I want us to build a remote-controlled, self-propelled, U-shaped rescue buoy for lifeguard services. A guard throws it in, steers it to a swimmer up to 500 m out and brings back two people, instead of swimming out himself. The services run these buoys themselves and pay for every repair, so their own people must be able to change the battery on the beach and a propulsion unit in the workshop, with hand tools. Plan for 600 a year and a build cost of about €2,500.

It should do 15 km/h empty, with 3.6 kW of drive power in all. The battery stays at 21.6 V nominal, which is what the workshops are set up to handle. Aim for 13.7 kg, because one guard has to throw it. It's kept in a locker of 1,100 x 900 x 300 mm. The two handholds for people in tow must each take a pull of 400 N. Four people should be able to hang on with their heads out of the water, and it has to carry the 14.5 kg of iron that the LSA Code asks of a lifebuoy.

It'll be thrown off piers 5 m above the water and land either way up, and a wave may flip it later. It has to carry on by itself within a few seconds, whichever face is up. People will be grabbing at it in a panic, so an 8 mm test finger mustn't reach anything that turns. Expect salt water, sand and weed. The electrics need IP67.

**Design reasoning**

**What the rescue asks for**

The tow sets the thrust. I allow each person a drag area of 0.15 m², which gives ½ x 1,025 x 1² x 0.15 = 77 N at 1 m/s, or 154 N for two. I lay out 180 N at standstill. The other hard cases are a landing on either face, a flip under way, and hands all over the hull.

**Two jets and no rudder**

Open propellers fail the finger test. One large pump in the bow would blow into the crook of the U, where the casualty lies, and would need a steered nozzle. I put one waterjet in each leg, 540 mm apart. They steer by running at different speeds: one jet alone turns the buoy with 90 N x 0.27 m = 24 N m. No steering part is left to break.

Each outlet is 40 mm across. At 10.5 l/s the water leaves at 8.4 m/s, and 1,025 x 0.0105 x 8.4 gives 90 N. At a towing speed of 1 m/s both jets still give 158 N, just 4 N above the two people's drag and before the hull's own.

The intake grille has six bars at 10 mm pitch, which leaves slots of about 6 mm. At the outlet, five vanes and a ring through them leave radial gaps of 7.0 and 7.4 mm at the narrowest.

**Breathing from whichever face is wet**

Each leg has an inlet on both faces. If both stayed open, the upper one would feed the pump air. A motor-driven valve would add an actuator, a seal and a cable to each leg, against the cost aim. Instead a sliding casing with a lid at each end falls 24 mm by its own weight, shuts the upper port and opens the lower one.

Acetal alone hardly sinks. Two 316 bars of 12 x 8 x 100 mm tie the casing's halves together and add about 1.3 N of weight under water. That can't hold the lid against the oncoming sea: at 15 km/h the pressure is 8.9 kPa, and on a port of 58.5 x 62 mm it makes 32 N. So a weighted pawl of 6 mm plate falls behind the casing and locks it. After a flip that pawl falls clear and the opposite one catches. The casing touches its ports only on rounded edges and narrow ribs, with 1 mm of play each way, so that sand can wash past.

**A motor that lives in the flood**

Thrust needs 1.3 N m at 8,400 rpm, or 1,144 W at the shaft. The full 3.6 kW takes 9,400 rpm, where the pump needs 1.3 x (9,400 / 8,400)² = 1.63 N m. A motor with a 44 mm stack is rated at 1.35 N m, a sixth too little. The bought 1,800 W motor therefore has a stack of 54 mm, good for 1.35 x 54 / 44 = 1.66 N m, and weighs 0.14 kg more. Its drive holds the peak to 2 N m. The margin is thin, but a direct drive needs no gearbox. At the impeller's flats, 6.5 mm apart, the 2 N m peak puts about 37 MPa into the 316 shaft, taking a 6.5 mm round as the section; it yields in shear at about 115 MPa. A 608 bearing takes the thrust; a 6000 bearing and a water-lubricated bush carry the shaft sideways.

The jet bays flood, which lowers the tails and fills the pumps. The motor pod is therefore a sealed aluminium housing with O-rings and two lip seals. The drive board sits on a plate whose other side is the pump's suction water. A small hose brings water from the nozzle to the motor can.

**180 A from a bow that fits the locker**

Drive power of 3.6 kW at 21.6 V is 167 A. At 3.6 V and 20 A a cell that takes six in series and nine in parallel, good for 180 A: 54 cells of size 18650, 583 Wh. A third layer would add 69 mm and make the 255 mm bow too thick for the 300 mm locker. A single layer needs a well more than 160 mm wide and a larger cover seal. Two layers of 27 fit a 126 mm mouth.

The pack turns 45 degrees to lock. Its contacts wipe as it turns, and a third contact must close before the output goes live. A cover with an O-ring and four M6 bolts closes the well. The control board sits behind the pack, under a second cover. Board and pack each carry a radio, so that one antenna is always above the water.

**A hull that 600 a year can pay for**

At 600 a year, injection moulds for two halves nearly a metre long would weigh on the cost. I rotomould the hull in HDPE with a 3 mm wall, which asks for round edges and 1 degree of draft in the well. Poured foam keeps it afloat if the skin is holed. A two-part rotomould can't form a tunnel along each leg, so the bays are blow-moulded HDPE liners, welded in together with turned tail rings.

The handles are part of the hull. The rear grip is a hollow bar of 18 x 22 mm with about 170 mm² of plastic, so 400 N along it is 2.4 MPa, before bending at its roots.

The chambers, stators, nozzles and intake plates are injection moulded in PA6-GF30. They're small and come in twos and fours. The impeller is PBT-GF30, which doesn't swell into its 0.5 mm tip gap. Flat steel and copper pieces are laser-cut and need no dies.

**Leads, assembly and repair**

A 10 mm² pair and a signal lead run to each jet through a rubber conduit in the foam, sealed at both ends. At full thrust each pair carries about 68 A. The spare length lies coiled ahead of the motor, so a jet can be drawn out and unplugged behind the tail.

The liners, conduits and foam go in first, then the control housing. Each tested jet slides in from the tail, with 0.9 mm of room round its flanges and two rubber arcs that bed it. The tail plate and outlet nut hold it. The casing is then screwed together through the windows in the legs' faces, and the intake plates close them. Repair runs the other way, with hex keys and a pin spanner. For the battery, the guard undoes four bolts, draws the cover with a suction cup, turns the pack by its lugs and lifts it by a cord.

**Check against the brief**

- Locker: met, at 956 x 780 x 255 mm in 1,100 x 900 x 300 mm.
- Mass: missed. The parts add up to about 16.0 kg, 2.3 kg over. Foam, casing weights and sealed metal pods are what I pay for. I see no cheap way to shed 2.3 kg, so I ask the buyer: is 16 kg acceptable if one guard can throw a dummy of that weight?
- Voltage: met, 21.6 V nominal.
- Drive power: not shown yet for 2 x 1,800 W from a full pack. The motor's 1.66 N m is only 2% above the 1.63 N m at 9,400 rpm, a torque still to be measured on the pump; if it's higher, the stack must grow. At 160 A the cells warm by 6 x (160 / 135)² = 8 K a minute, so it lasts four minutes at most, and as the pack empties the 180 A limit allows less.
- 15 km/h: to be tested, and in doubt. Thrust falls with speed, to 2 x 1,025 x 0.0105 x (8.4 − 4.2) = 90 N at 8,400 rpm and about 125 N at 9,400 rpm. The hull's drag must stay below that; it has yet to be calculated, and may call for a slimmer hull.
- 500 m out and back with two: to be tested. Full thrust draws about 135 A, so 27 Ah lasts 12 minutes. The cells warm by an estimated 6 K a minute and would be throttled after five or six, so the tow slows down, as 500 m at 1 m/s takes over eight. A heat and charge sum for the whole trip must set its speed. The radio's reach is untested too.
- Hand remote and charger: missed. The model has neither. Still to be worked out are the remote's radio, steering controls and watertight case, and a charger with a coil to suit the pack's 50 W one.
- 400 N on each handhold: to be tested at the roots, once the bending there is worked out.
- Lift: to be tested. I estimate 33 kg in fresh water, over twice the iron and about 8 kg for each of four people.
- Either face up: to be tested in surf. The jets first wait for the buoy to lose way, which must fit into the few seconds allowed. Weed may stop the casing, which then needs heavier bars. The pumps' depth at rest, about 25 mm over the impeller tips, is an estimate too.
- 8 mm finger: met at grille and outlet, with gaps of 7.4 mm at most.
- 5 m throw: to be tested. The sea meets the hull at 10 m/s, or 0.5 bar before slamming; the vents bear 5 bar. The pawls' plastic pivots are the weak spot: 0.5 bar on a port loads one with 181 N, and they must become steel if a strength sum fails.
- IP67: to be tested.
- Salt and sand: to be tested. How long each pod's 3.5 g zinc anode lasts is still open.
- Repairs with hand tools: met for both jobs, though the cover also needs its suction cup.
- Build cost: not costed; every part must be priced against the €2,500. The rotomoulded hull, standard cells, laser-cut flats and the changeover without a motor serve it.

design.py (build123d, millimetres) builds the pieces and their assembly, and ends with product, the parts list, where each made piece names the folder of its shop programs. Its other words: bodies: what moves as one, the first standing still; joins: how the copies of a body hold; joints: a tree, each at 0 in the pose drawn; after: joints that move first; holds_by: the pair that keeps a setting, or hand, or load; stops: copies that meet at the end of a range; cables: drawn only; order: each copy with the way it comes from, and how far; show: about six seconds of the product at work; bends: pressed aside as the other moves; yearly: how many are made in a year; spec: the ratings, loads, sizes and flows of such a product; drives: what moves each axis; balances: it walks, flies, swims or balances. Part 1 of 4:

FILE: design.py
"""Self-propelled U-shaped rescue buoy: a rotomoulded hull, a waterjet in each leg, a twist-lock battery in the bow."""

import math
from functools import cache

from build123d import *


# Hull. z runs from tail to nose, y through the thickness.
LENGTH, THICK = 956, 255
WALL, POOLING, CREEP = 3, 0.3, 0.07  # inside, the melt rounds a corner by POOLING of the wall, and a wide one by CREEP
FOAM_GAP = 1.5  # the core shrinks back from the wall as it cools
LEG_X, LEG_R, TAIL_R, TAIL_EDGE = 270, 87.5, 73, 5
BAND_Z, BAND_W, BAND_T = 380, 50, 0.5
BOW_Z = BAND_Z + BAND_W
CROOK_Z, CROOK_FULL, NOSE_FULL = 567, 2.05, 2.04  # the plan is two superellipses of these exponents
CROOK_WALL_R, CROOK_CRISP, CROOK_FADE = 330, 14, 38  # the crook's wall: its crown, how crisp its edge, degrees over which it fades into a leg
WELL_Z = 682
HOLLOW_X, HOLLOW_T, BULGE_FULL, NOSE_SLIM = 190, 156, 1.2, 0.12  # the hollows beside the battery bulge
BOW_DENT, LEG_DENT, DENT_HALF = (618, 125, 17), (255, 105, 15), 68  # finger room behind the handles: middle, half length, depth
HANDLE_T, HANDLE_EDGE, HANDLE_BLEND = 22, 8, 5
FRONT_HANDLE = [(255, 744, 10), (346, 693, 24), (376, 620, 260), (387, 540, 26), (285, 496, 10)]  # x, z, corner radius
FRONT_GRIP = [(292, 637, 6), (343, 656.5, 9), (358, 614, 240), (366, 552, 10), (304, 527, 6)]
REAR_HANDLE = [(295, 392, 10), (390, 322, 24), (390, 252, 600), (385, 193, 26), (295, 146, 10)]
REAR_GRIP = [(318, 316, 6), (372, 316, 14), (372, 254, 600), (368, 208, 12), (318, 205, 6)]
EYE_X, EYE_Z, EYE_D, EYE_EDGE = 328, 673, 15, 5
STRIP_L, STRIP_W, STRIP_T, STRIP_CROOK_R, STRIP_FACE_R, STRIP_SCREW = 122, 40, 4.8, 260, 500, 4  # the last: degrees from the middle

# Intake plates, in the frame of a leg. Heights are measured from the leg's axis toward the face.
PLATE_W, PLATE_Z0, PLATE_Z1, PLATE_CORNER, PLATE_WALL, PLATE_GAP = 93, 81, 331, 12, 2.6, 0.5
PLATE_BROW, PLATE_SHOULDER = 65, 30  # radii of the front end and of its corners
SKIRT_W, BRIM_T, POCKET_EDGE, POCKET_ROOT = 83, 2, 6, 1.7  # the plate's brim covers half of the pocket's rim, which must be round for the powder
POCKET_FLOOR, RIVET_HEAD, RIVET_L = 60, 1.6, 12.5  # the plates stand on the rivet nuts' heads, and the sea passes under them
GASKET_T, GASKET_SET = 2, 1.6  # flat rubber of 40 Shore A: free and fitted thickness
SEAT_T, SEAT_SET = 4, 3.2  # the ports' gaskets also take up the scatter of the hull's thickness
PLATE_BASE = POCKET_FLOOR + RIVET_HEAD
PLATE_SCREW_X, PLATE_SCREWS = 36, ((290, 74), (100, 66))  # z and height of the seat
MOUTH_REAR, MOUTH_FRONT = (230, 33), (294, 28.5)  # z and radius of the mouth's two ends
RAMP, BAR_FOOT = [(330, 90), (268, 65), (265, 65)], (190, 80)  # z and height of the ramp, and of the bars' lower edge behind its lip, where the slots are open
BAR_COUNT, BAR_PITCH, BAR_T, BAR_TOP, BAR_CROWN = 6, 10, 4.2, ((303, 82.5), (197, 89)), 65
SCOOP_AXIS, SCOOP = 42.5, [(132, 36.5), (156, 44.5), (180, 48.5), (236, 47.5)]  # z and radius
PORT_Z, PORT_W, PORT_L = 208, 58.5, 62
DUCT_W, DUCT_L, DUCT_CORNER, DUCT_WALL = 68.6, 120, 14, 2.2
DRAIN_D, DRAIN_HEIGHT = 3, 54  # empties the scoop into the bay while the buoy stands on its tails
WINDOW_W, WINDOW_L, WINDOW_CORNER = 75, 127, 17

# Jet bay, in the frame of a leg: a liner welded into the hull. It floods at rest, which sinks the tails until the pumps are full. All
BAY_D, BAY_WALL, BAY_Z0, BAY_TOP, BAY_END_R = 113.4, 1.8, 19, 490, 12
SADDLE_TOP, SADDLE_RIM, SADDLE_EDGE, SADDLE_ROOT = POCKET_FLOOR - WALL, 5.5, 3.5, 3  # the flats that meet the hull round its windows
BAY_BORE = BAY_D - 2 * BAY_WALL

# Tail, in the frame of a leg.
TAIL_TRIM, RING_SPIGOT_D, RING_SPIGOT_Z = 6, 140.4, 14  # a welded ring, not a moulded recess
RING_RIM_D, RING_BOSS_D, RING_L, RING_SCREW_R = 132, 129, 25, 60
TAIL_PLATE_D, TAIL_PLATE_Z, TAIL_PLATE_T = 129.4, 5, 2
TAIL_SEAT = TAIL_PLATE_Z + TAIL_PLATE_T + GASKET_SET  # the plate stands on its inserts; the bay floods and drains round its rim
OUTLET_D, OUTLET_THREAD, OUTLET_PITCH, OUTLET_NUT_D, NUT_HOLE_R = 40, 45, 1.5, 59, 26

# Pump, laid out for a thrust of 90 N: 10.5 l/s at 8400 rpm and 1.3 N m. All
PUMP_BORE, TIP_GAP, HUB_D, HUB_BORE = 58.8, 0.5, 26, 20
STATOR_Z0, STATOR_Z1, STATOR_D, SOCKET_L, SOCKET_D = 53, 93, 64.6, 5, 64.7
SEAL_STEP_D, SEAL_STEP_L = 62.3, 2.2  # gland of the O-rings 62 x 1.5
VANES, VANE_Z0, VANE_WIDEST, VANE_Z1, VANE_T, CONE_TIP = 5, 59, 78, 92, 4, 42
TIE_X, TIE_Y, NOZZLE_FLANGE_D, FLANGE_T = 36, 24.5, 96, 4
GUARD_R, GUARD_Z0, GUARD_Z1 = 21, 62, 82  # a ring through the vanes leaves no gap for a finger
BUSH_L, BUSH_TAPER, BUSH_NOSE, BUSH_NOSE_D = 14, 0.14, 3.3, 11  # the nose keeps the bush in, behind the shaft's shoulder
IMPELLER_Z0, IMPELLER_SEAT, IMPELLER_Z1, BLADES, BLADE_WRAP, BLADE_Z0, BLADE_RISE, BLADE_T = 94, 110, 126, 3, 108, 95.5, 14, 2.6
WEAR_D, WEAR_L, WEAR_TAPER, WEAR_GLUE = 62, 32, 0.35, 0.05
CHAMBER_Z0, CHAMBER_Z1, CHAMBER_R, CHAMBER_FLAT, CHAMBER_SIDE, CHAMBER_WALL = STATOR_Z1 + WEAR_L, 283, 53, 34, 47, 2.8
CHAMBER_FLANGE_T, CHAMBER_END, BELL_R = 5, 3.5, 3  # the last two: the wall round the pump's mouth, and the mouth's radius
SEAT = CHAMBER_FLAT + SEAT_T
STROKE, LID_W, LID_L, LID_T, CHEEK_T, CHEEK_END = 24, 65, 69, 3, 3, 0.5  # the last: from the casing's middle
SLIDE_GAP, RIB_H, RIB_W, RIB_Y = 1, 1.5, 2.4, 26.5  # the casing floats in the ports on round crests, and sand washes through beside them
WEIGHT_W, WEIGHT_T, WEIGHT_PLAY, WEIGHT_TAP, LIP_T = 12, 8, 0.2, 8.5, 2  # two stainless bars tie the halves, and sink the casing
CASING_HALF = SEAT + STROKE / 2
CHEEK_X = (PORT_W - CHEEK_T) / 2 - SLIDE_GAP - RIB_H
WEIGHT_X = CHEEK_X - (CHEEK_T + WEIGHT_T) / 2 - WEIGHT_PLAY

# Pawls: the one that falls into its notch keeps the ram pressure of the scoop from lifting the casing. They lie behind the cheeks, out of the stream. All
PAWL_X, PAWL_Y, PAWL_Z = 39, 6, PORT_Z - RIB_Y  # its outer face, and its pivot: clear of the cooling hose, and in line with the aft rib
PAWL_T, PAWL_SWING, PAWL_PLAY, PAWL_HUB_R = 6, 24, 1.5, 7.5  # with this play it still catches when a grain lies under the lid
TOOTH_D, TOOTH_L, TOOTH_REACH, TOOTH_BORE, TOOTH_EYE_R = 4, 16, 17, 3.98, 4.5  # ISO 2338, m6, pressed in
BOB_RISE, STEM_W = 74, 6
RAIL_W, TRACK_W, TRACK_END = 7, 8, 2  # the lifted tooth runs in a slot of the cheek, ahead of the rail whose end it catches
CATCH_L = PAWL_Y + TOOTH_REACH + TOOTH_D / 2 + PAWL_PLAY - STROKE / 2  # the rail's end, from the casing's middle
PIVOT_D, PIVOT_BORE, PIVOT_FOOT_D, PIVOT_PILOT, PIVOT_PLAY, CLIP_GROOVE, CLIP_D, CLIP_T = 8, 8.2, 11, 8.5, 0.15, 6, 12, 0.7

# Cooling: a hose leads 1 l/min from the nozzle to the motor. All
BLEED_Z, BLEED_FACE, BLEED_W, BARB_X, BARB_L = 38, 33, 9, 38.5, 7
COOLING_D, COOLING_BORE, COOLING_X, COOLING_END = 5, 3, 50, 355

POD_D, POD_BOLT_R, CHAMBER_BOLT_ANGLE, POD_BOLT_ANGLE = 108, 50, 51, 63
SPIGOT_D, SPIGOT_L = 88, 2  # centres the pump on the shaft
COLD_Z0 = CHAMBER_Z1
COLD_Z1 = COLD_Z0 + 6
COLD_TOP = COLD_Z1 + 4
NOSE_D, LIP_SEAL_D, LIP_SEAL_W, TRACK_D, TRACK_L = 34, 22, 6, 12, 16
ANODE_X, ANODE_D, ANODE_T, ANODE_TAP = 37, 12, 5, 6.5
PUMP_BEARING, MOTOR_BEARING = (10, 26, 8), (8, 22, 7)  # 6000 and 608: bore, outside, width
CIRCLIP_T, CIRCLIP_GROOVE, CIRCLIP_SLOT, BEARING_FLOAT = 1, 9.6, 1.1, 0.5  # DIN 471 for 10 mm
PUMP_BEARING_Z = COLD_TOP - PUMP_BEARING[2] - CIRCLIP_T - BEARING_FLOAT
LIP_SEAL_Z = PUMP_BEARING_Z - 1 - 2 * LIP_SEAL_W
DRUM_BORE, DRUM_D, POD_FLANGE_T, SHOULDER_Z0, SHOULDER_Z1 = 87.4, 92.4, 5, 314, 321
POD_SEAL_W, POD_SEAL_DEPTH = 2.6, 1.5  # gland of the O-ring 87 x 2, squeezed between the flanges
MOTOR_D, STACK_Z, STACK_L, WINDING_L, CAN_D, CAN_TOP = 50, 326, 54, 8, 55, 402
ROTOR_D, ROTOR_Z, AIR_GAP, MOTOR_BEARING_Z = 27, STACK_Z - 1, 0.6, 392
MOUNT_Z, MOUNT_T, MOUNT_ARC, MOUNT_SQUEEZE = 299, 6, 160, 1  # two rubber arcs bed the pod in the bay, and dam the cooling water up to the axis
CAP_D, CAP_SCREW_R, CAP_T, CAP_TOP = 53, 20.5, 4, 415
PLUG_R, PLUG_ANGLES, PLUG_SEAT, PLUG_L = 37.5, (50, 90, 130), SHOULDER_Z1 + 4, 32
SHAFT_D, TRACK_SEAT_D, SHANK_D, SHAFT_Z0, SHAFT_Z1, JOURNAL_D, THREAD_Z, SHAFT_FLATS = 10, 9.96, 9.8, 80, 411, 6, 97.5, 6.5
PAD_T, BOARD_T, DRIVE_BOARD_D, DRIVE_BOARD_HOLE, DRIVE_SCREW_R, DRIVE_SCREW_ANGLES = 1, 1.6, 85, 16, 37.5, (33, 147, 240, 300)
DRIVE_BOARD_Z = COLD_TOP + PAD_T
PHASE_PAD_R, PHASE_ANGLES = 17, (210, 270, 330)
BULLET_D, BULLET_SOCKET_D, BULLET_SOCKET_H, PIN_RING_T = 5, 8, 10, 3  # supply and phases plug into the board as the housing is lowered
BULLET_TIP = DRIVE_BOARD_Z + BOARD_T + 2
SENSOR_R, SENSOR_ANGLE, BEAD_D, BEAD_L = 37.5, 106, 3, 3  # the winding's thermistor: its socket and its bead
CONDUIT_D, CONDUIT_BORE, HOSE_D = 20, 16, 21  # the hose is squeezed to CONDUIT_D in the well's wall
GLAND_THREAD, GLAND_THREAD_L, GLAND_D, GLAND_H, GLAND_SOCKET = 25, 10, 30, 30, 12
CONDUIT_END = BAY_TOP + GLAND_H - GLAND_SOCKET
SLACK_R, SLACK_PITCH, SLACK_TURN = 46, 46, 420  # the leads lie in a coil of so many degrees, so that a jet can be unplugged behind the tail

PACK_VOLTS, PACK_FULL, MOTOR_WATTS = 21.6, 25.2, 1800
POWER_D, SIGNAL_D, TAIL_D, COIL_WIRE_D, WIRE_D = 6.4, 3.5, 2, 1.4, 1  # 10 mm2, four cores of 0.14 mm2, loose cores in a sleeve, 0.34 mm2, 0.14 mm2
BUNG_HOLES = [(3.7, 1.6, POWER_D), (0, -4.8, SIGNAL_D), (-3.7, 1.6, POWER_D)]  # plus, signal, minus
BUNG_Z, BUNG_L, LEAD_TWIST = 3, 14, 160  # the last: degrees by which the three leads twist along a conduit
SOCKET_PITCH, SOCKET_MOUTH, SOCKET_H = 1.25, 2.1, 7.3  # JST GH: pitch, height of a lying socket's wires, height of a plugged upright one
COIL_PITCH, COIL_SOCKET_H = 2.5, 9.8  # JST XH, 3 A

# Well, in its own frame: z is the height toward the face in view, the origin on the mid-plane.
MOUTH_D, MOUTH_DEPTH, WELL_DRAFT, WELL_EDGE = 126, 100, 1, 5
LEDGE_TOP, LEDGE_BOTTOM, LEDGE_BORE, LEDGE_EDGE, LEDGE_ROOT = -64, -79, 103.6, 5, 1.3
KEY_R, KEY_ANGLE, KEY_D, KEY_PLAY, KEY_TOP, NOTCH_EDGE = 50, 300, 8, 0.3, -68, 3.5  # a post of the control housing stands in a notch of the ledge
COVER_D, COVER_TOP, COVER_WALL, COVER_SEAT, DOME_RX, DOME_RY = 125.6, 126, 3, 106, 233, 535
COVER_STEP_D, COVER_STEP_L = 118.2, 6.4  # gland of the O-ring 118 x 5, whose 1.1 of squeeze outlasts the creep and swell of the bore
VENT_D, VENT_HEAD_D, VENT_HEAD_T, VENT_L = 6.5, 8, 1.2, 3.5  # in the eye of each lens, and in the pack's lid
VENT_SEAT = THICK / 2 - VENT_HEAD_T
BOLT_X, BOLT_Y, BOLT_SEAT, BOLT_RECESS = 46, 26.5, 114, 13
LENS_W, LENS_L, LENS_PITCH, LENS_EYE = 14, 112, 4, 13
REFLECTOR_D, REFLECTOR_T = 113, 1.5
LAMP_L, LAMP_W, LAMP_SCREW_X, LAMP_Z = 56, 20, 24, 115
EXIT_Z, EXIT_SLANT = -93, 20  # where the conduits leave the well

# Battery pack, in the frame of the well: all
CELL_D, CELL_L, CELL_PITCH = 18.4, 65, 18.6  # 18650
BUS_T, HOLDER_T, HOLDER_D, STACK_BOTTOM = 0.5, 1.5, 112.4, -48.5
MODULE_H = CELL_L + 2 * (BUS_T + HOLDER_T)
STACK_TOP = STACK_BOTTOM + 2 * MODULE_H
PAD_SEAT = STACK_TOP + GASKET_SET  # rubber pads under the lid's bosses hold the cells down
RISER_D, RISER_TAP, SLEEVE_BORE, RISER_R, RISER_ANGLE, TAB_R = 7, 11, 4.5, 52.8, 109.9, 51
POLE_D, SHRINK_T = 6.35, 0.3  # the two risers that pass close by the cells: 1/4 inch bar in heat-shrink
LINK_Z, LINK_T, LINK_W = -53.5, 4, 11
CAN_BOTTOM, CAN_FLOOR, CAN_RIM, CAN_BORE, CAN_WALL = -60.5, -58, 86, 113, 1.8
LID_D, LID_WALL, DECK_D, DECK_TOP, COIL_D, COIL_BORE, COIL_T = 124.4, 2.2, 86, 112, 82, 64, 3
PACK_BOARD_Z, PACK_BOARD_D, NOTCH_X, NOTCH_W, TAP_SOCKET_Y = 94, 114, 50, 26, 8.5
GAP_PAD_D, GAP_PAD_T, GAP_PAD_FORK = 92, 5, 15  # leads the board's heat into the cell stack
RISER_L = PACK_BOARD_Z - LINK_Z - LINK_T
MINUS_RISER_L = PACK_BOARD_Z - STACK_BOTTOM - HOLDER_T - BUS_T
PLUS_POST_L = PACK_BOARD_Z - STACK_TOP + HOLDER_T
GROMMET_Y, GROMMET_HOLE, THERMISTOR_Z, THERMISTOR_L = 20, 12, 55, 12
GRIP_R, GRIP_W, GRIP_T, GRIP_TOP, GRIP_EYE_D, CORD_D = 48.5, 13, 3, 117.5, 4, 2.5  # two lugs to turn the pack by, and a cord to lift it
STUD_R, STUD_AF, STUD_SHANK, STUD_FACE, STUD_TAP = 22, 14, 8.2, -72.5, 9.5
BOSS_TOP = LINK_Z - 0.3  # the canister's bosses end short of the links, so that a stud's screw clamps metal on metal
STUD_SEAL_D, STUD_SEAL_L, STUD_SEAL_LEAD = 10.6, 1.8, 1  # gland of the O-ring 8 x 1.5, and its lead-in of 20 degrees
FOOT_D, FOOT_Z, FOOT_WALL = 16, -75, 2.2  # the pack stands on this boss, never on both studs
TARGET_D, TARGET_T, TARGET_SHANK, TARGET_L, TARGET_Z = 6, 1, 3, 7, FOOT_Z + 0.2  # the third contact, in the boss
BAYONET_D, BAYONET_BORE, BAYONET_T, BAYONET_TAB_R, BAYONET_SCREW_R = 84, 64, 3, 50, 37
BAYONET_TABS = ((30, 34), (150, 22), (270, 22))  # middle and width in degrees; the wide one aligns the pack
LOCK_TURN, LOCK_RING_D, LOCK_RING_T, LOCK_POST_R, LOCK_POST_D = 45, 116.5, 3, 47, 9
BAYONET_Z = LEDGE_TOP - 0.1 - BAYONET_T

# Control housing, in the frame of the well: all
BOX_D, BOX_WALL, STOP_L = 122, 2.5, 14
CLAMP_BORE, CLAMP_T, CLAMP_SET = 113, 3, 2.4  # the gasket under the ledge: free and fitted thickness; it presses with 400 N
BOX_TOP = LEDGE_BOTTOM - CLAMP_SET
BOX_FLOOR = BOX_TOP - BOX_WALL
LEAF_T, LEAF_W, LEAF_ROOT, LEAF_TURN = 0.8, 22, 32, 10  # copper for 180 A, long enough to bend without taking a set
LEAF_HOLE, LEAF_PRESS, LEAF_SLOPE, LEAF_BEND, LEAF_CORNER = 6.2, 0.2, 25, 2, 6
CREST_L, WAVE_D, WAVE_BORE, WAVE_H, PEG_H = 12, 10, 7.4, 5, 3.5  # the wave spring under each crest, as fitted, and its peg
WAVE_Z = STUD_FACE + LEAF_PRESS - LEAF_T - WAVE_H
PROBE_D, PROBE_SEAT, PROBE_TAIL = 3, -78.5, -88  # the spring pin that meets the pack's third contact
SLEEVE_D, SLEEVE_RIM_D, SLEEVE_RIM_T = 8.4, 11, 2
LEAF_Z = BOX_TOP + SLEEVE_RIM_T
CONTROL_Z, CONTROL_W, CONTROL_L = -99.4, 76, 84
SPACER_L = CONTROL_Z - BOARD_T + LAMP_Z
LUG_Z, LUG_T, LUG_L, LUG_D, LUG_TURNS = BOX_FLOOR - 3, 1.5, 22, 7, (-13, 207)
DISC_T, SPRING_T = 0.7, 1.2  # spring washers of the joints that carry current
TAG_T, TAG_L, TAG_D, TAG_TURNS = 0.8, 16, 3.5, (45, 130)

PILOT_D = 2.3  # for the ST 2.9 screws

UP = (Align.CENTER, Align.CENTER, Align.MIN)
DOWN = (Align.CENTER, Align.CENTER, Align.MAX)
FLIP = Rot(180, 0, 0)


def slope(degrees):
    return math.tan(math.radians(degrees))


def polar(r, degrees):
    return (r * math.cos(math.radians(degrees)), r * math.sin(math.radians(degrees)))


def radial(point, r):
    """The place at radius r on the ray through a point, its x along the ray."""
    return Rot(0, 0, math.degrees(math.atan2(point[1], point[0]))) * Pos(r, 0)


def four(x, y):
    return [(x, y), (-x, y), (-x, -y), (x, -y)]


def outline(corners, plane=Plane.XZ):
    """A closed outline; a third number rounds that corner."""
    with BuildSketch() as sketch:
        Polygon(*[c[:2] for c in corners], align=None)
        for u, v, *radius in corners:
            if radius and radius[0] > 0:
                fillet(sketch.vertices().sort_by_distance((u, v, 0))[0], radius[0])
    return plane * sketch.sketch


def turned(corners):
    """A half section of radii and heights, revolved about z."""
    with BuildPart() as part:
        revolve(outline(corners), Axis.Z)
    return part.part


def pin(d, z0, z1, draft=0.5):
    """A boss or core pin of diameter d at z0 that narrows toward z1."""
    return turned([(0, z0), (d / 2, z0), (d / 2 - abs(z1 - z0) * slope(draft), z1), (0, z1)])


def tube(bore, d, z0, z1):
    return turned([(bore / 2, z0), (d / 2, z0), (d / 2, z1), (bore / 2, z1)])


def tapped(d, pitch, depth):
    """A blind tapped hole, down from z = 0, drilled two pitches deeper."""
    core = (d - pitch) / 2
    return turned([(0, 0), (d / 2, 0), (d / 2, -depth), (core, -depth), (core, -depth - 2 * pitch), (0, -depth - 2 * pitch - 0.6 * core)])


def insert_hole(d, length, z, way):
    """The tapered hole of a heat-set insert, from z along way."""
    return pin(d + 1 + length * slope(0.5), z, z + way * (length + 2))


def chamber_inside(half, z):
    """Where the drafted inside of a wall of the pump chamber lies."""
    return half - CHAMBER_WALL - (CHAMBER_Z1 - z) * slope(0.5)


def at(points, z=0):
    return [Pos(x, y, z) for x, y in points]


LEGS = [Pos(-LEG_X, 0, 0), Pos(LEG_X, 0, 0)]
JETS = [LEGS[0] * Rot(0, 0, 180), LEGS[1]]
FACES = [Rot(0, 0, 0), Rot(0, 0, 180)]
WELL = Location((0, 0, WELL_Z), (90, 0, 0))
WELL_ENDS = [WELL, WELL * Rot(0, 180, 0)]
RING_SCREWS = [polar(RING_SCREW_R, 45 + 90 * k) for k in range(4)]
TIES = four(TIE_X, TIE_Y)
CHAMBER_BOLTS = four(*polar(POD_BOLT_R, CHAMBER_BOLT_ANGLE))
POD_BOLTS = four(*polar(POD_BOLT_R, POD_BOLT_ANGLE))
CAP_SCREWS = [polar(CAP_SCREW_R, 45 + 90 * k) for k in range(4)]
PLUGS = [polar(PLUG_R, a) for a in PLUG_ANGLES]
DRIVE_SCREWS = [polar(DRIVE_SCREW_R, a) for a in DRIVE_SCREW_ANGLES]
PHASE_PADS = [polar(PHASE_PAD_R, a) for a in PHASE_ANGLES]
BULLETS = [PLUGS[0], PLUGS[2], *PHASE_PADS]
CIRCLIPS = (PUMP_BEARING_Z + PUMP_BEARING[2], ROTOR_Z - CIRCLIP_T)  # the stops of bearing and rotor
CIRCLIP_SLOTS = (CIRCLIPS[0], ROTOR_Z - CIRCLIP_SLOT)
PAWL_SEAT = Plane((PAWL_X, -PAWL_Y, PAWL_Z), x_dir=(0, -1, 0), z_dir=(-1, 0, 0)).location
PIVOT_L = chamber_inside(CHAMBER_SIDE, PAWL_Z) - PAWL_X + PAWL_T + PIVOT_PLAY  # from the wall to the clip
PIVOT_FOOT = PAWL_SEAT * Pos(0, 0, PAWL_T + PIVOT_PLAY - PIVOT_L)
WEIGHTS = [(-WEIGHT_X, 0), (WEIGHT_X, 0)]
DRAIN = Pos(0, -DRAIN_HEIGHT, PORT_Z - DUCT_L / 2 - DUCT_WALL - 0.5) * FLIP
BLEED = Location((BLEED_FACE, 0, BLEED_Z), (0, 90, 0))
BEAD = Pos(*polar(MOTOR_D / 2 - 5, SENSOR_ANGLE + 20), STACK_Z - WINDING_L - PIN_RING_T - BEAD_L)
ANODE = Pos(ANODE_X, 0, COLD_Z0 - SPIGOT_L)
BOLTS = four(BOLT_X, BOLT_Y)
LAMP_SCREWS = [(-LAMP_SCREW_X, 0), (LAMP_SCREW_X, 0)]
RISERS = [polar(RISER_R, RISER_ANGLE), polar(RISER_R, -RISER_ANGLE)]
SIDE_GAPS = [polar(RISER_R, side * RISER_ANGLE + 120 * k) for k in range(3) for side in (-1, 1)]
PLUS_TAB, MINUS_TAB, MIDDLE_TAB = polar(TAB_R, 60), polar(TAB_R, 180), polar(TAB_R, 300)
STUDS = [(0, STUD_R), (0, -STUD_R)]
LINK_SPAN = math.dist(STUDS[0], RISERS[0])
LEAVES = [Rot(0, 0, turn) * Pos(0, STUD_R) * Rot(0, 0, LEAF_TURN) for turn in (0, 180)]
TERMINALS = [tuple((leaf * Pos(-LEAF_ROOT, 0)).position)[:2] for leaf in LEAVES]
BAYONET_SCREWS = [polar(BAYONET_SCREW_R, middle) for middle, _ in BAYONET_TABS]
POST_HALF_ANGLE = math.degrees(math.asin(LOCK_POST_D / 2 / LOCK_POST_R))
LOCK_POSTS = [polar(LOCK_POST_R, middle - width / 2 - POST_HALF_ANGLE) for middle, width in BAYONET_TABS]  # the locked tabs stop on them
CONTROL_SCREWS = [(side * x, y) for x, y in ((22, 37), (33, -30)) for side in (-1, 1)]  # clear of the antenna
STRIP_SCREWS = [Pos(0, 0, CROOK_Z - STRIP_CROOK_R) * Rot(0, a, 0) * Pos(0, 0, STRIP_CROOK_R) * FLIP for a in (-STRIP_SCREW, STRIP_SCREW)]


def face_plane(height):
    """Parallel to the mid-plane, toward the face in view."""
    return Plane.XZ.offset(height)


def on_face(x, z, height):
    return Location((x, -height, z), (90, 0, 0))


# ---------------------------------------------------------------- hull


def ease(t):
    t = min(max(t, 0), 1)
    return t * t * (3 - 2 * t)


def dent(z, y, size):
    middle, half, depth = size
    return depth * ease(1 - math.hypot((z - middle) / half, y / DENT_HALF))


def oval(a, b, full, angle):
    c, s = math.cos(angle), math.sin(angle)
    k = (abs(c) ** full + abs(s) ** full) ** (-1 / full)
    return Vector(a * c * k, 0, BOW_Z + b * s * k)


def crown(x):
    """Half the thickness as seen from the nose: bulge, hollow, leg."""
    bulge = (THICK - HOLLOW_T) / 2 * ease(1 - (x / HOLLOW_X) ** BULGE_FULL)
    return HOLLOW_T / 2 + bulge + (LEG_R - HOLLOW_T / 2) * ease((x - HOLLOW_X) / (LEG_X - HOLLOW_X))


def bow_point(u, v):
    """The bow's skin: u runs from one leg round to the other, v from the crook over the face to the outer edge."""
    turn = math.pi * min(u, 1 - u)
    inner = oval(LEG_X - LEG_R, CROOK_Z - BOW_Z, CROOK_FULL, math.pi * u)
    outer = oval(LEG_X + LEG_R, LENGTH - BOW_Z, NOSE_FULL, math.pi * u)
    width, across = (outer - inner).length, (1 - math.cos(math.pi * v)) / 2
    p = inner + (outer - inner) * across
    shoulder = LEG_R + (LENGTH - WELL_Z - LEG_R) * math.sin(turn) ** 3
    crest = width - shoulder
    past = width * across - crest
    fall = past / shoulder if past > 0 else past / (2.4 * crest)
    deck = crown(abs(p.X)) * math.sqrt(max(1 - fall**2, 0)) * (1 - NOSE_SLIM * (math.sin(turn) * max(fall, 0)) ** 2)
    wall = math.sqrt(2 * CROOK_WALL_R * width * across)
    high = (deck**-CROOK_CRISP + wall**-CROOK_CRISP) ** (-1 / CROOK_CRISP) if deck * wall > 1e-6 else 0
    grown = ease(math.degrees(turn) / CROOK_FADE)
    y = (1 - grown) * LEG_R * abs(math.sin(math.pi * v)) + grown * high
    finger_room = dent(p.Z, y, BOW_DENT) * ease(2 * across - 0.6) * ease(abs(p.X) / HOLLOW_X)
    return Vector(p.X - math.copysign(finger_room, p.X), -math.copysign(y, math.sin(math.pi * v)), p.Z)


def leg_radius(z):
    return LEG_R - (LEG_R - TAIL_R) * (1 - z / BAND_Z) ** 2


def leg_point(u, v):
    z = BAND_Z * u
    x, y = -leg_radius(z) * math.cos(math.pi * v), -leg_radius(z) * math.sin(math.pi * v)
    return Vector(LEG_X + x - dent(z, y, LEG_DENT) * (x > 0), y, z)


def rib(point, u, spots, inset):
    """Half a section of a skin, moved inward along the skin's normal."""
    points = []
    for v in spots:
        p = point(u, v)
        normal = (point(u + 1e-4, v) - point(u - 1e-4, v)).cross(point(u, v + 1e-3) - point(u, v - 1e-3)).normalized()
        q = p - normal * math.copysign(inset, normal.dot(p - (point(u, 0) + point(u, 1)) / 2))
        points.append(Vector(q.X, q.Y if 0 < v < 1 else 0, q.Z if 0 < u < 1 else p.Z))
    ways = [Vector(0, points[1].Y / spots[1], 0), Vector(0, -points[-2].Y / (1 - spots[-2]), 0)]
    return Edge.make_spline(points, ways, parameters=spots, scale=False)


def skin(point, count, spots, inset):
    """One face lofted through its ribs, mirrored to the other face and closed at both ends."""
    ribs = [rib(point, k / count, spots, inset) for k in range(count + 1)]
    front = Shell.make_loft([Wire([r]) for r in ribs]).face()
    ends = [Face(Wire([r, r.mirror(Plane.XZ)])) for r in (ribs[0], ribs[-1])]
    return Solid(Shell([front, front.mirror(Plane.XZ), *ends])).fix()


@cache
def bow(inset):
    spots = [0, 0.04, 0.075, 0.1, 0.12, 0.14, 0.16, 0.185, 0.22, 0.27, 0.33, 0.4, 0.47, 0.54, 0.61, 0.68, 0.74, 0.8, 0.85, 0.9, 0.95, 1]
    return skin(bow_point, 60, spots, inset)


@cache
def leg(inset):
    with BuildPart() as part:
        add(skin(leg_point, 20, [k / 24 for k in range(25)], inset))
        if inset:
            split(bisect_by=Plane.XY.offset(inset))
        fillet(part.faces().sort_by(Axis.Z)[0].edges(), TAIL_EDGE - inset)
        add([LEGS[1] * face * plate_pocket(inset) for face in FACES], mode=Mode.SUBTRACT)
        rims = [e for e in part.edges(Select.LAST) if e.geom_type == GeomType.BSPLINE and min(abs(v.Y) for v in e.vertices()) > POCKET_FLOOR - WALL]
        fillet(rims, POCKET_EDGE - (1 - CREEP) * inset)
        extrude(LEGS[1] * plate_outline(PLATE_GAP + POCKET_EDGE, 0), POCKET_FLOOR - inset, both=True)  # the pockets' floors
        fillet(part.faces().filter_by(Plane.XZ).edges(), POCKET_ROOT + (1 - CREEP) * inset)
    return part.part


def handle(shape, grip, inset):
    with BuildPart() as part:
        ring = outline(shape) - outline(grip)
        extrude(offset(ring, -inset, mode=Mode.PRIVATE) if inset else ring, HANDLE_T / 2 - inset, both=True)
        fillet(part.faces().filter_by(Plane.XZ).edges(), HANDLE_EDGE - inset)
    return part.part


def blended(body, handles, inset):
    with BuildPart() as part:
        add([body, *handles])
        roots = [e for e in new_edges(body, *handles, combined=part.part) if abs(e.center().Y) > 0.01]
        fillet(roots, HANDLE_BLEND + inset)
    return part.part


def rope_eye(inset):
    r, h, edge = EYE_D / 2 + inset, HANDLE_T / 2 - inset + 0.1, EYE_EDGE - (1 - POOLING) * inset
    flare = r + h * slope(3)
    return turned([(0, -h - 1), (flare + edge, -h - 1), (flare + edge, -h), (flare, -h, edge), (r, 0), (flare, h, edge), (flare + edge, h), (flare + edge, h + 1), (0, h + 1)])


def plate_outline(grow, height, width=SKIRT_W):
    half, z0, z1 = width / 2 + grow, PLATE_Z0 - grow, PLATE_Z1 - PLATE_BROW + math.sqrt((PLATE_BROW + grow) ** 2 - (width / 2 + grow) ** 2)
    with BuildSketch() as sketch:
        with BuildLine():
            FilletPolyline((-half, z1), (-half, z0), (half, z0), (half, z1), radius=PLATE_CORNER + grow)
            ThreePointArc((half, z1), (0, PLATE_Z1 + grow), (-half, z1))
        make_face()
        fillet(sketch.vertices().group_by(Axis.Y)[-1], PLATE_SHOULDER + grow)
    return face_plane(height) * sketch.sketch


def plate_pocket(inset):
    """Sunk deeper than its floor, so that its rim can be rounded all the way."""
    with BuildPart() as part:
        extrude(plate_outline(PLATE_GAP + inset, POCKET_FLOOR - 10), 50, dir=(0, -1, 0), taper=-1)
    return part.part


def well_radius(height):
    """As moulded; the mouths are then bored."""
    return MOUTH_D / 2 - 0.1 - (THICK / 2 - abs(height) if height < LEDGE_TOP - 1 else THICK / 2 - height) * slope(WELL_DRAFT)


def well(inset):
    far, top, bottom, bore = THICK / 2 + 5, LEDGE_TOP - inset, LEDGE_BOTTOM + inset, LEDGE_BORE / 2 + inset
    root, lip, notch = LEDGE_ROOT + (1 - CREEP) * inset, LEDGE_EDGE - (1 - POOLING) * inset, KEY_D / 2 + KEY_PLAY + inset
    with BuildPart() as part:
        revolve(outline([(0, far), (well_radius(far) + inset, far), (well_radius(LEDGE_TOP) + inset, top, root), (bore + 0.2, top, lip), (bore, bottom, lip),
                         (well_radius(LEDGE_BOTTOM) + inset, bottom, root), (well_radius(-far) + inset, -far), (0, -far)]), Axis.Z)
        with Locations(polar(KEY_R, KEY_ANGLE)):
            add(turned([(0, top + 1), (notch + 0.3, top + 1), (notch, LEDGE_BOTTOM + 2), (notch + 0.1, LEDGE_BOTTOM - 1), (0, LEDGE_BOTTOM - 1)]))
        fillet(part.edges(Select.NEW), NOTCH_EDGE - (1 - POOLING) * inset)
    return part.part


@cache
def hull_body(inset=0, handles=True):
    """The room in the mould; with the wall as inset, the room in the hull."""
    head, limb = bow(inset), leg(inset)
    if handles:
        front = handle(FRONT_HANDLE, FRONT_GRIP, inset) - on_face(EYE_X, EYE_Z, 0) * rope_eye(inset)
        head = blended(head, [front, front.mirror(Plane.YZ)], inset)
        limb = blended(limb, [handle(REAR_HANDLE, REAR_GRIP, inset)], inset)
    with BuildPart() as part:
        add([head, limb, limb.mirror(Plane.YZ)])
        with Locations(*[place * Rot(0, 0, 45) for place in LEGS]):
            seat = LEG_R - BAND_T - inset
            add(pin(2 * seat + 0.4, BAND_Z, BOW_Z, 0))
            add(turned([(seat, BAND_Z - 0.2), (seat, BOW_Z + 0.2), (seat + 2, BOW_Z + 6), (seat + 2, BAND_Z - 6)]), mode=Mode.SUBTRACT)  # seat of the band
        add(WELL * well(inset), mode=Mode.SUBTRACT)
        fillet([e for e in part.edges(Select.LAST) if min(abs(e.position_at(t).Y) for t in (0, 0.5, 1)) > MOUTH_DEPTH], WELL_EDGE - (1 - POOLING) * inset)
    return part.part


def exit_plane(side):
    """Where a conduit leaves the well; its normal is the conduit's way."""
    return Plane((side * well_radius(EXIT_Z), -EXIT_Z, WELL_Z), x_dir=(0, 0, 1), z_dir=(side, -slope(EXIT_SLANT), 0))


def window_outline(height, grow=0):
    with BuildSketch(face_plane(height)) as sketch:
        with Locations((0, PORT_Z)):
            RectangleRounded(WINDOW_W + 2 * grow, WINDOW_L + 2 * grow, WINDOW_CORNER + grow)
    return sketch.sketch


def rivet_places():
    on_plates = [place * face * on_face(side * PLATE_SCREW_X, z, POCKET_FLOOR) for place in LEGS for face in FACES for z, _ in PLATE_SCREWS for side in (-1, 1)]
    return on_plates + STRIP_SCREWS


def make_hull():
    with BuildPart() as part:
        add(hull_body())
        add(hull_body(WALL), mode=Mode.SUBTRACT)
        cuts = [place * face * extrude(window_outline(POCKET_FLOOR + 1), 6, dir=(0, 1, 0), mode=Mode.PRIVATE) for place in LEGS for face in FACES]
        cuts += [place * pin(2 * LEG_R, -1, TAIL_TRIM, 0) for place in LEGS]
        cuts += [end * pin(MOUTH_D, MOUTH_DEPTH, THICK, 0) for end in WELL_ENDS]
        cuts += [place * pin(6, 1, -WALL - 1, 0) for place in rivet_places()]
        cuts += [exit_plane(side) * pin(CONDUIT_D, -8, 9, 0) for side in (-1, 1)]
        add(cuts, mode=Mode.SUBTRACT)
    return part.part


def saddle(inset):
    rise = SADDLE_TOP - inset
    with BuildPart() as part:
        extrude(window_outline(0, SADDLE_RIM - inset + SADDLE_TOP * slope(1)), rise, taper=1)
        fillet(part.faces().sort_by(Axis.Y)[0].edges(), SADDLE_EDGE - inset)
    return part.part


@cache
def bay_body(inset=0, z0=BAY_Z0):
    """The room in the liner's mould; with the wall as inset, the bay."""
    r, top = BAY_D / 2 - inset, BAY_TOP - inset
    with BuildPart() as part:
        revolve(outline([(0, z0), (r, z0), (r, top, BAY_END_R - inset), (0, top)]), Axis.Z)
        add([face * saddle(inset) for face in FACES])
        fillet(part.edges(Select.NEW), SADDLE_ROOT + inset)
    return part.part


def make_bay_liner():  # a rotomould that parts in two can't form a tunnel along the leg
    with BuildPart() as part:
        add(bay_body())
        add(bay_body(BAY_WALL), mode=Mode.SUBTRACT)
        extrude(window_outline(0), POCKET_FLOOR, both=True, mode=Mode.SUBTRACT)
        with Locations((0, 0, BAY_TOP)):
            Hole(GLAND_THREAD / 2 + 0.25, BAY_WALL + 1)
    return part.part


def conduit_path(side=1):
    start = exit_plane(side)
    points = [start.origin + start.z_dir * 20, (side * 150, 45, WELL_Z - 12), (side * 240, 12, WELL_Z - 75), (side * LEG_X, 0, BAY_TOP + GLAND_H + 2)]
    return Edge.make_spline(points, [start.z_dir, Vector(0, 0, -1)])


def conduit_run(d, lead):
    """The conduit's outside or bore, led on past both ends by lead."""
    path, start = conduit_path(), exit_plane(1)
    with BuildPart() as part:
        with BuildSketch(start.offset(20)):
            Circle(d / 2)
        sweep(path=path)
        add(start * pin(d, -8 - lead, 20, 0))
        add(LEGS[1] * pin(d, (path @ 1).Z, CONDUIT_END - lead, 0))
    return part.part


@cache
def make_conduit():
    with BuildPart() as part:
        add(conduit_run(HOSE_D, 0))
        add(conduit_run(CONDUIT_BORE, 1), mode=Mode.SUBTRACT)
        add(WELL * pin(2 * well_radius(EXIT_Z), 0, -THICK / 2, 0), mode=Mode.SUBTRACT)  # trimmed flush with the well
    return part.part


def make_left_conduit():
    return mirror(make_conduit(), Plane.YZ)


def make_foam():  # poured round the liners and conduits
    way = conduit_run(HOSE_D, 1)
    with BuildPart() as part:
        add(hull_body(WALL + FOAM_GAP, False))
        for one in (pin(2 * LEG_R, 0, RING_L, 0), bay_body(), pin(GLAND_D + 5, BAY_TOP - 1, BAY_TOP + GLAND_H, 0)):
            add([place * one for place in LEGS], mode=Mode.SUBTRACT)
        add([place * pin(9, 0, -RIVET_L - 1, 0) for place in rivet_places()], mode=Mode.SUBTRACT)
        add([way, way.mirror(Plane.YZ)], mode=Mode.SUBTRACT)
    return part.part


def make_band():
    return tube(2 * (LEG_R - BAND_T), 2 * LEG_R, BAND_Z + 0.1, BOW_Z - 0.1)


def make_crook_strip():
    """The pad that sits on the holder; the origin is the top of the crook."""
    with BuildPart() as part:
        with BuildSketch(Plane.XY.offset(-20)):
            RectangleRounded(STRIP_L, STRIP_W, 10)
        extrude(amount=25)
        with BuildSketch(Plane.YZ):
            with Locations((0, CROOK_WALL_R)):
                Circle(CROOK_WALL_R)
            Rectangle(STRIP_W + 10, 40, mode=Mode.INTERSECT)
        revolve(axis=Axis((0, 0, -STRIP_CROOK_R), (0, 1, 0)), mode=Mode.SUBTRACT)
        with Locations(Location((0, 0, -STRIP_T - STRIP_FACE_R), (90, 0, 0))):
            Cylinder(STRIP_FACE_R, 2 * STRIP_W, mode=Mode.SUBTRACT)
        for place in STRIP_SCREWS:
            add(Pos(0, 0, -CROOK_Z) * place * turned([(0, -1), (4.6, -1), (4.6, RIVET_HEAD), (2.25, RIVET_HEAD), (2.25, 2.15), (4.5, 4.4), (4.5, 8), (0, 8)]), mode=Mode.SUBTRACT)
    return part.part


# ---------------------------------------------------------------- intake plate


def barrel(inset):
    z0, z1 = PLATE_Z0 - 10, PLATE_Z1 + 10
    with BuildPart() as part:
        with BuildSketch(Plane.XZ):
            with BuildLine():
                arc = ThreePointArc(*[(leg_radius(z) - inset, z) for z in (z0, (z0 + z1) / 2, z1)])
                Polyline(arc @ 1, (0, z1), (0, z0), arc @ 0)
            make_face()
        revolve(axis=Axis.Z)
        with BuildSketch(Plane.XZ):
            with BuildLine():
                tail = ThreePointArc(*[(r - inset, z) for z, r in SCOOP[:3]])
                Polyline(tail @ 1, (SCOOP[3][1] - inset, SCOOP[3][0]), (0, SCOOP[3][0]), (0, SCOOP[0][0]), tail @ 0)
            make_face()
        add(Pos(0, -SCOOP_AXIS, 0) * revolve(axis=Axis.Z, mode=Mode.PRIVATE))
    return part.part


def mouth(grow, sink):
    """The room over the ramp and between the bars, grown sideways; only the ramp is sunk."""
    (z0, r0), (z1, r1) = MOUTH_REAR, MOUTH_FRONT
    lean = math.asin((r0 - r1) / (z1 - z0))
    r0, r1 = r0 + grow, r1 + grow
    a, b = (r0 * math.cos(lean), z0 + r0 * math.sin(lean)), (r1 * math.cos(lean), z1 + r1 * math.sin(lean))
    with BuildPart() as part:
        with BuildSketch(face_plane(PLATE_BASE)):
            with BuildLine():
                ThreePointArc((-a[0], a[1]), (0, z0 - r0), a)
                Line(a, b)
                ThreePointArc(b, (0, z1 + r1), (-b[0], b[1]))
                Line((-b[0], b[1]), (-a[0], a[1]))
            make_face()
        extrude(amount=40, taper=1 if grow else -1)
        floor = [(z, height - sink) for z, height in RAMP] + RAMP[-1:] * (sink > 0) + [BAR_FOOT, (BAR_FOOT[0], 110), (RAMP[0][0], 110)]
        extrude(outline([(-height, z) for z, height in floor], Plane.YZ), PLATE_W, both=True, mode=Mode.INTERSECT)
    return part.part


def grille_bar(x):
    (z1, h1), (z0, h0) = BAR_TOP
    way = Vector(0, h0 - h1, z1 - z0).normalized()
    start = Vector(x, -h0 + x * x / (2 * BAR_CROWN), z0) - way * 10
    half, foot = BAR_T / 2 - 0.25, BAR_T / 2 + 0.15
    section = outline([(-foot, -25), (foot, -25), (half, 0, half - 0.2), (-half, 0, half - 0.2)], Plane(start, x_dir=(-1, 0, 0), z_dir=way))
    with BuildPart() as part:
        extrude(section, z1 - z0 + 35, dir=way)
    return part.part


def duct(grow, taper):
    with BuildPart() as part:
        with BuildSketch(face_plane(CHAMBER_FLAT + SEAT_SET)):
            with Locations((0, PORT_Z)):
                RectangleRounded(DUCT_W + 2 * grow, DUCT_L + 2 * grow, DUCT_CORNER + grow)
        extrude(amount=60, taper=taper)
    return part.part


@cache
def plate_outside():
    """The plate as a solid block, with all that shows from outside."""
    with BuildPart() as part:
        extrude(plate_outline(0.1, PLATE_BASE, PLATE_W), 40, dir=(0, -1, 0), taper=0.5)
        add(barrel(0), mode=Mode.INTERSECT)
        bars = [grille_bar((k - (BAR_COUNT - 1) / 2) * BAR_PITCH) for k in range(BAR_COUNT)]
        add(mouth(0, 0) - bars, mode=Mode.SUBTRACT)
        for z, seat in PLATE_SCREWS:
            for side in (-1, 1):
                add(on_face(side * PLATE_SCREW_X, z, seat) * turned([(0, -20), (2.2, -20), (2.4, 0), (4.1, 0), (4.3, 15), (0, 15)]), mode=Mode.SUBTRACT)
    return part.part


@cache
def plate_room():
    """What the core forms inside the plate."""
    with BuildPart() as part:
        extrude(plate_outline(-PLATE_WALL - 0.4, PLATE_BASE - 1), 41, dir=(0, -1, 0), taper=0.6)
        add(barrel(PLATE_WALL), mode=Mode.INTERSECT)
        add(duct(DUCT_WALL, -0.5) - duct(0, 0.5), mode=Mode.SUBTRACT)
        add(mouth(PLATE_WALL + 1, PLATE_WALL), mode=Mode.SUBTRACT)
        for z, seat in PLATE_SCREWS:
            for side in (-1, 1):
                boss = turned([(0, -20), (5.9, -20), (6.3, 15), (0, 15)])
                add(on_face(side * PLATE_SCREW_X, z, seat) * boss, mode=Mode.SUBTRACT)
    return part.part


def under_brim():
    with BuildPart() as part:
        add(barrel(BRIM_T))
        extrude(plate_outline(-0.8, PLATE_BASE - 1), 41, dir=(0, -1, 0), taper=-0.6, mode=Mode.SUBTRACT)
    return part.part


def plate_moulding():
    with BuildPart() as part:
        add(duct(DUCT_WALL, -0.5) - duct(0, 0.5))
        split(bisect_by=face_plane(PLATE_BASE), keep=Keep.BOTTOM)
        add(plate_outside() - plate_room() - under_brim())
    return part.part

def make_intake_plate():
    with BuildPart() as part:
        add(plate_moulding())
        with Locations(DRAIN):
            Hole(DRAIN_D / 2, DUCT_WALL + 2)
    return part.part




def tail_ring_section():
    """Its flange is the leg's rounded end and stops on the trimmed skin; the liner sits in its socket."""
    bore, rim, spigot, boss, socket, r = BAY_BORE / 2, RING_RIM_D / 2, RING_SPIGOT_D / 2, RING_BOSS_D / 2, BAY_D / 2 + 0.05, leg_radius(TAIL_TRIM)
    return [(rim, 0), (r, 0, TAIL_EDGE), (r, TAIL_TRIM), (spigot, TAIL_TRIM), (spigot, RING_SPIGOT_Z - 1), (spigot - 1, RING_SPIGOT_Z), (boss, RING_SPIGOT_Z), (boss, RING_L),
            (socket + 0.8, RING_L), (socket, RING_L - 0.8), (socket, BAY_Z0), (bore, BAY_Z0), (bore, TAIL_SEAT + 1.5), (bore + 1, TAIL_SEAT), (rim, TAIL_SEAT)]


def make_tail_ring():
    with BuildPart() as part:
        revolve(outline(tail_ring_section()), Axis.Z)
        with Locations(*at(RING_SCREWS, TAIL_SEAT)):
            add(pin(5, 0, 9, 0), mode=Mode.SUBTRACT)
    return part.part


def make_tail_plate():
    with BuildPart() as part:
        with BuildSketch():
            Circle(TAIL_PLATE_D / 2)
            Circle(OUTLET_THREAD / 2 + 0.2, mode=Mode.SUBTRACT)
            with Locations(*RING_SCREWS):
                Circle(2.25, mode=Mode.SUBTRACT)
        extrude(amount=TAIL_PLATE_T)
    return part.part


def flat_ring(bore, d, thickness):
    with BuildPart() as part:
        with BuildSketch():
            Circle(d / 2)
            Circle(bore / 2, mode=Mode.SUBTRACT)
        extrude(amount=thickness)
    return part.part


def make_tail_gasket():
    """On the nozzle's shoulder; it keeps the outlet nut tight."""
    return flat_ring(OUTLET_THREAD + 0.4, OUTLET_THREAD + 9, GASKET_T)


def outlet_nut_section():
    r = OUTLET_NUT_D / 2
    return [(OUTLET_THREAD / 2, 0), (r - 1, 0), (r, 1), (r, TAIL_PLATE_Z), (OUTLET_THREAD / 2, TAIL_PLATE_Z)]


def make_outlet_nut():
    with BuildPart() as part:
        revolve(outline(outlet_nut_section()), Axis.Z)
        with GridLocations(2 * NUT_HOLE_R, 0, 2, 1):
            Hole(1.5, TAIL_PLATE_Z + 1)  # for a pin spanner
    return part.part


def nozzle_moulding():
    mouth_z, r, bore = STATOR_Z0 + SOCKET_L, SOCKET_D / 2, PUMP_BORE / 2
    with BuildPart() as part:
        revolve(outline([(OUTLET_D / 2, 0), (OUTLET_THREAD / 2 - 0.8, 0), (OUTLET_THREAD / 2, 0.8), (OUTLET_THREAD / 2, TAIL_SEAT), (25.2, TAIL_SEAT), (25.5, 20),
                         (bore + 3, STATOR_Z0 - 3), (r + 2.6, STATOR_Z0 - 2), (r + 2.7, mouth_z - FLANGE_T), (NOZZLE_FLANGE_D / 2 - 0.1, mouth_z - FLANGE_T),
                         (NOZZLE_FLANGE_D / 2, mouth_z), (r + 0.6, mouth_z), (r + 0.04, mouth_z - 2), (r, STATOR_Z0), (bore, STATOR_Z0), (OUTLET_D / 2 + 0.2, 8, 30)]), Axis.Z)
        with BuildSketch(Plane.XY.offset(BLEED_Z - BLEED_W / 2)):
            with Locations((BLEED_FACE - BLEED_W / 2 * slope(0.5), 0)):
                Rectangle(5.5, BLEED_W, align=(Align.MAX, Align.CENTER))
        pad = extrude(amount=STATOR_Z0 - 1 - BLEED_Z + BLEED_W / 2, taper=-0.5, mode=Mode.PRIVATE)
        add(pad - turned([(0, 0), (OUTLET_D / 2 + 1, 0), (bore + 1, STATOR_Z0), (0, STATOR_Z0)]))
        with Locations(*at(TIES, mouth_z)):
            Hole(2.25, FLANGE_T)
        with Locations((BARB_X, 0, mouth_z)):
            Hole(COOLING_D / 2 + 0.25, FLANGE_T)
    return part.part


def make_nozzle():
    with BuildPart() as part:
        add(nozzle_moulding())
        with Locations(BLEED):
            Hole(2.5, 9)  # M5, for the cooling water
    return part.part


def make_cooling_hose():
    start, out, past = BLEED_Z + 4, STATOR_Z0 + SOCKET_L + 2, CHAMBER_Z0 - 10
    with BuildPart() as part:
        with BuildLine(Plane.XZ):
            Line((BARB_X, start), (BARB_X, out))
            bend = TangentArc((BARB_X, out), ((BARB_X + COOLING_X) / 2, (out + past) / 2), tangent=(0, 1))
            TangentArc(((BARB_X + COOLING_X) / 2, (out + past) / 2), (COOLING_X, past), tangent=bend % 1)
            Line((COOLING_X, past), (COOLING_X, COOLING_END))
        with BuildSketch(Plane.XY.offset(start)):
            with Locations((BARB_X, 0)):
                Circle(COOLING_D / 2)
                Circle(COOLING_BORE / 2, mode=Mode.SUBTRACT)
        sweep()
    return part.part


def vane():
    """Its flat side meets the swirl; both ends narrow from the parting."""
    half = VANE_T / 2
    with BuildPart() as part:
        with BuildSketch(Plane.YZ.offset(HUB_BORE / 2 + 1)):
            with BuildLine():
                Polyline((-0.6, VANE_Z1), (-half + 0.3, VANE_Z1), (-half, VANE_WIDEST), (-half + 0.4, VANE_Z0), (-0.4, VANE_Z0))
                ThreePointArc((-0.4, VANE_Z0), (1.2, (VANE_Z0 + VANE_WIDEST) / 2), (half, VANE_WIDEST))
                ThreePointArc((half, VANE_WIDEST), (1.3, (VANE_WIDEST + VANE_Z1) / 2), (-0.6, VANE_Z1))
            make_face()
        extrude(amount=(PUMP_BORE - HUB_BORE) / 2)
    return part.part


def make_stator():
    bore, r, step, hub, seat = PUMP_BORE / 2, STATOR_D / 2, SEAL_STEP_D / 2, HUB_D / 2, HUB_BORE / 2
    z0, z1, mid = STATOR_Z0, STATOR_Z1, VANE_WIDEST
    with BuildPart() as part:
        revolve(outline([(bore + 0.25, z0), (step - 0.03, z0), (step, z0 + SEAL_STEP_L), (r - 0.04, z0 + SEAL_STEP_L), (r + 0.25, mid),
                         (r - 0.04, z1 - SEAL_STEP_L), (step, z1 - SEAL_STEP_L), (step - 0.03, z1), (bore + 0.15, z1), (bore, mid)]), Axis.Z)
        with PolarLocations(0, VANES):
            add(vane())
        revolve(outline([(GUARD_R - 0.7, GUARD_Z0), (GUARD_R + 0.7, GUARD_Z0), (GUARD_R + 1, mid), (GUARD_R + 0.6, GUARD_Z1), (GUARD_R - 0.6, GUARD_Z1), (GUARD_R - 1, mid)]), Axis.Z)
        revolve(outline([(0, z1), (hub - 0.15, z1), (hub, mid), (hub - 1.5, z0 + 9, 40), (3.2, CONE_TIP), (0, CONE_TIP)]), Axis.Z)  # hub and tail cone
        revolve(outline([(0, z1), (seat + 0.5, z1), (seat + BUSH_TAPER - 0.01, z1 - 1), (seat, z1 - BUSH_L), (seat - 1, z1 - BUSH_L), (hub - 4.5, z0 + 9), (1.5, CONE_TIP + 3), (1.5, CONE_TIP),
                         (0, CONE_TIP)]), Axis.Z, mode=Mode.SUBTRACT)  # seat of the bush; water leaves by the tip
        for x, y in TIES:
            for end in (z0 + SOCKET_L, z1 - SOCKET_L):
                with BuildSketch(Plane.XY.offset(mid)):
                    with Locations(radial((x, y), r + 3.5)):
                        Rectangle(9, 3.2)
                    with Locations((x, y)):
                        Circle(4.8)
                extrude(amount=abs(end - mid), dir=(0, 0, end - mid), taper=0.6)
                add(Pos(x, y) * turned([(0, mid), (2.2, mid), (2.4, end), (0, end)]), mode=Mode.SUBTRACT)
    return part.part


def bush_section():
    """The outside follows the draft of its seat, and is knurled."""
    bore, r, nose, top = JOURNAL_D / 2 + 0.05, HUB_BORE / 2 + 0.04, BUSH_NOSE_D / 2, BUSH_L + BUSH_NOSE
    return [(bore, 0), (r - 0.5, 0), (r, 1.5), (r + BUSH_TAPER - 0.01, BUSH_L), (nose, BUSH_L), (nose, top), (bore + 0.3, top), (bore, top - 0.3)]


def make_bush():
    return turned(bush_section())


def wear_ring_section():
    bore, r = PUMP_BORE / 2, WEAR_D / 2 - WEAR_GLUE
    return [(bore, 0), (r + WEAR_TAPER, 0), (r, WEAR_L - 0.5), (r - 0.5, WEAR_L), (bore, WEAR_L)]


def make_wear_ring():
    return turned(wear_ring_section())


def blade_height(angle):
    """The pitch grows from the leading edge, in front, to the trailing edge."""
    t = angle / BLADE_WRAP
    return BLADE_Z0 + BLADE_RISE * t * (1.2 - 0.2 * t)


def blade():
    root, tip, sections = HUB_D / 2 - 1.5, PUMP_BORE / 2 - TIP_GAP, []
    for k in range(13):
        angle = BLADE_WRAP * k / 12
        z, full = blade_height(angle), 0.45 + 0.55 * math.sin(math.pi * k / 12)
        at_root, at_tip = BLADE_T * full / 2 + 0.3, BLADE_T * full / 4 + 0.25
        corners = [(root, z - at_root), (tip, z - at_tip), (tip, z + at_tip), (root, z + at_root)]
        sections.append(Wire.make_polygon([(*polar(r, angle), h) for r, h in corners]))
    return Solid.make_loft(sections)


def along_parting(section):
    """Lofts a section, a function of the height, round the mould's parting: up each blade's middle and down a ramp to the next."""

    def wire(angle, z):
        return Wire.make_polygon([(*polar(r, angle), h) for r, h in section(z)])

    top, gap = blade_height(BLADE_WRAP), 360 / BLADES - BLADE_WRAP
    rise = Solid.make_loft([wire(BLADE_WRAP * k / 12, blade_height(BLADE_WRAP * k / 12)) for k in range(13)])
    ramp = Solid.make_loft([wire(BLADE_WRAP + gap * k / 2, top + (BLADE_Z0 - top) * k / 2) for k in range(3)])
    return [Rot(0, 0, 360 * k / BLADES) * wedge for k in range(BLADES) for wedge in (rise, ramp)]


def impeller_bore():
    with BuildSketch(Plane.XY.offset(IMPELLER_SEAT)) as sketch:
        Circle(4.03)
        Rectangle(SHAFT_FLATS + 0.06, 10, mode=Mode.INTERSECT)
    return sketch.sketch


def make_impeller():
    hub, pocket, shoulder, draft = HUB_D / 2, HUB_BORE / 2, IMPELLER_SEAT + 1.5, slope(0.7)
    with BuildPart() as part:
        revolve(outline([(0, IMPELLER_Z0), (hub - 0.4, IMPELLER_Z0), (hub - 0.4, shoulder), (7.5, IMPELLER_SEAT + 6, 4), (6.5, IMPELLER_Z1), (0, IMPELLER_Z1)]), Axis.Z)
        add(along_parting(lambda z: [(hub - 2, IMPELLER_Z0), (hub - (z - IMPELLER_Z0) * draft, IMPELLER_Z0), (hub, z), (hub - (shoulder - z) * draft, shoulder), (hub - 2, shoulder)]))
        with PolarLocations(0, BLADES):
            add(blade())
        add(pin(2 * pocket + 0.4, IMPELLER_Z0, IMPELLER_SEAT, 0.7), mode=Mode.SUBTRACT)
        extrude(impeller_bore(), IMPELLER_Z1 - IMPELLER_SEAT, mode=Mode.SUBTRACT)
    return part.part


def chamber_prism(inset, z, length):
    """The chamber's outside or inside, aft from z."""
    with BuildPart() as part:
        with BuildSketch(Plane.XY.offset(z)):
            Circle(CHAMBER_R - inset)
            Rectangle(2 * (CHAMBER_SIDE - inset), 2 * (CHAMBER_FLAT - inset) if inset else 2 * POD_D, mode=Mode.INTERSECT)
        extrude(amount=length, dir=(0, 0, -1), taper=0.5)
    return part.part
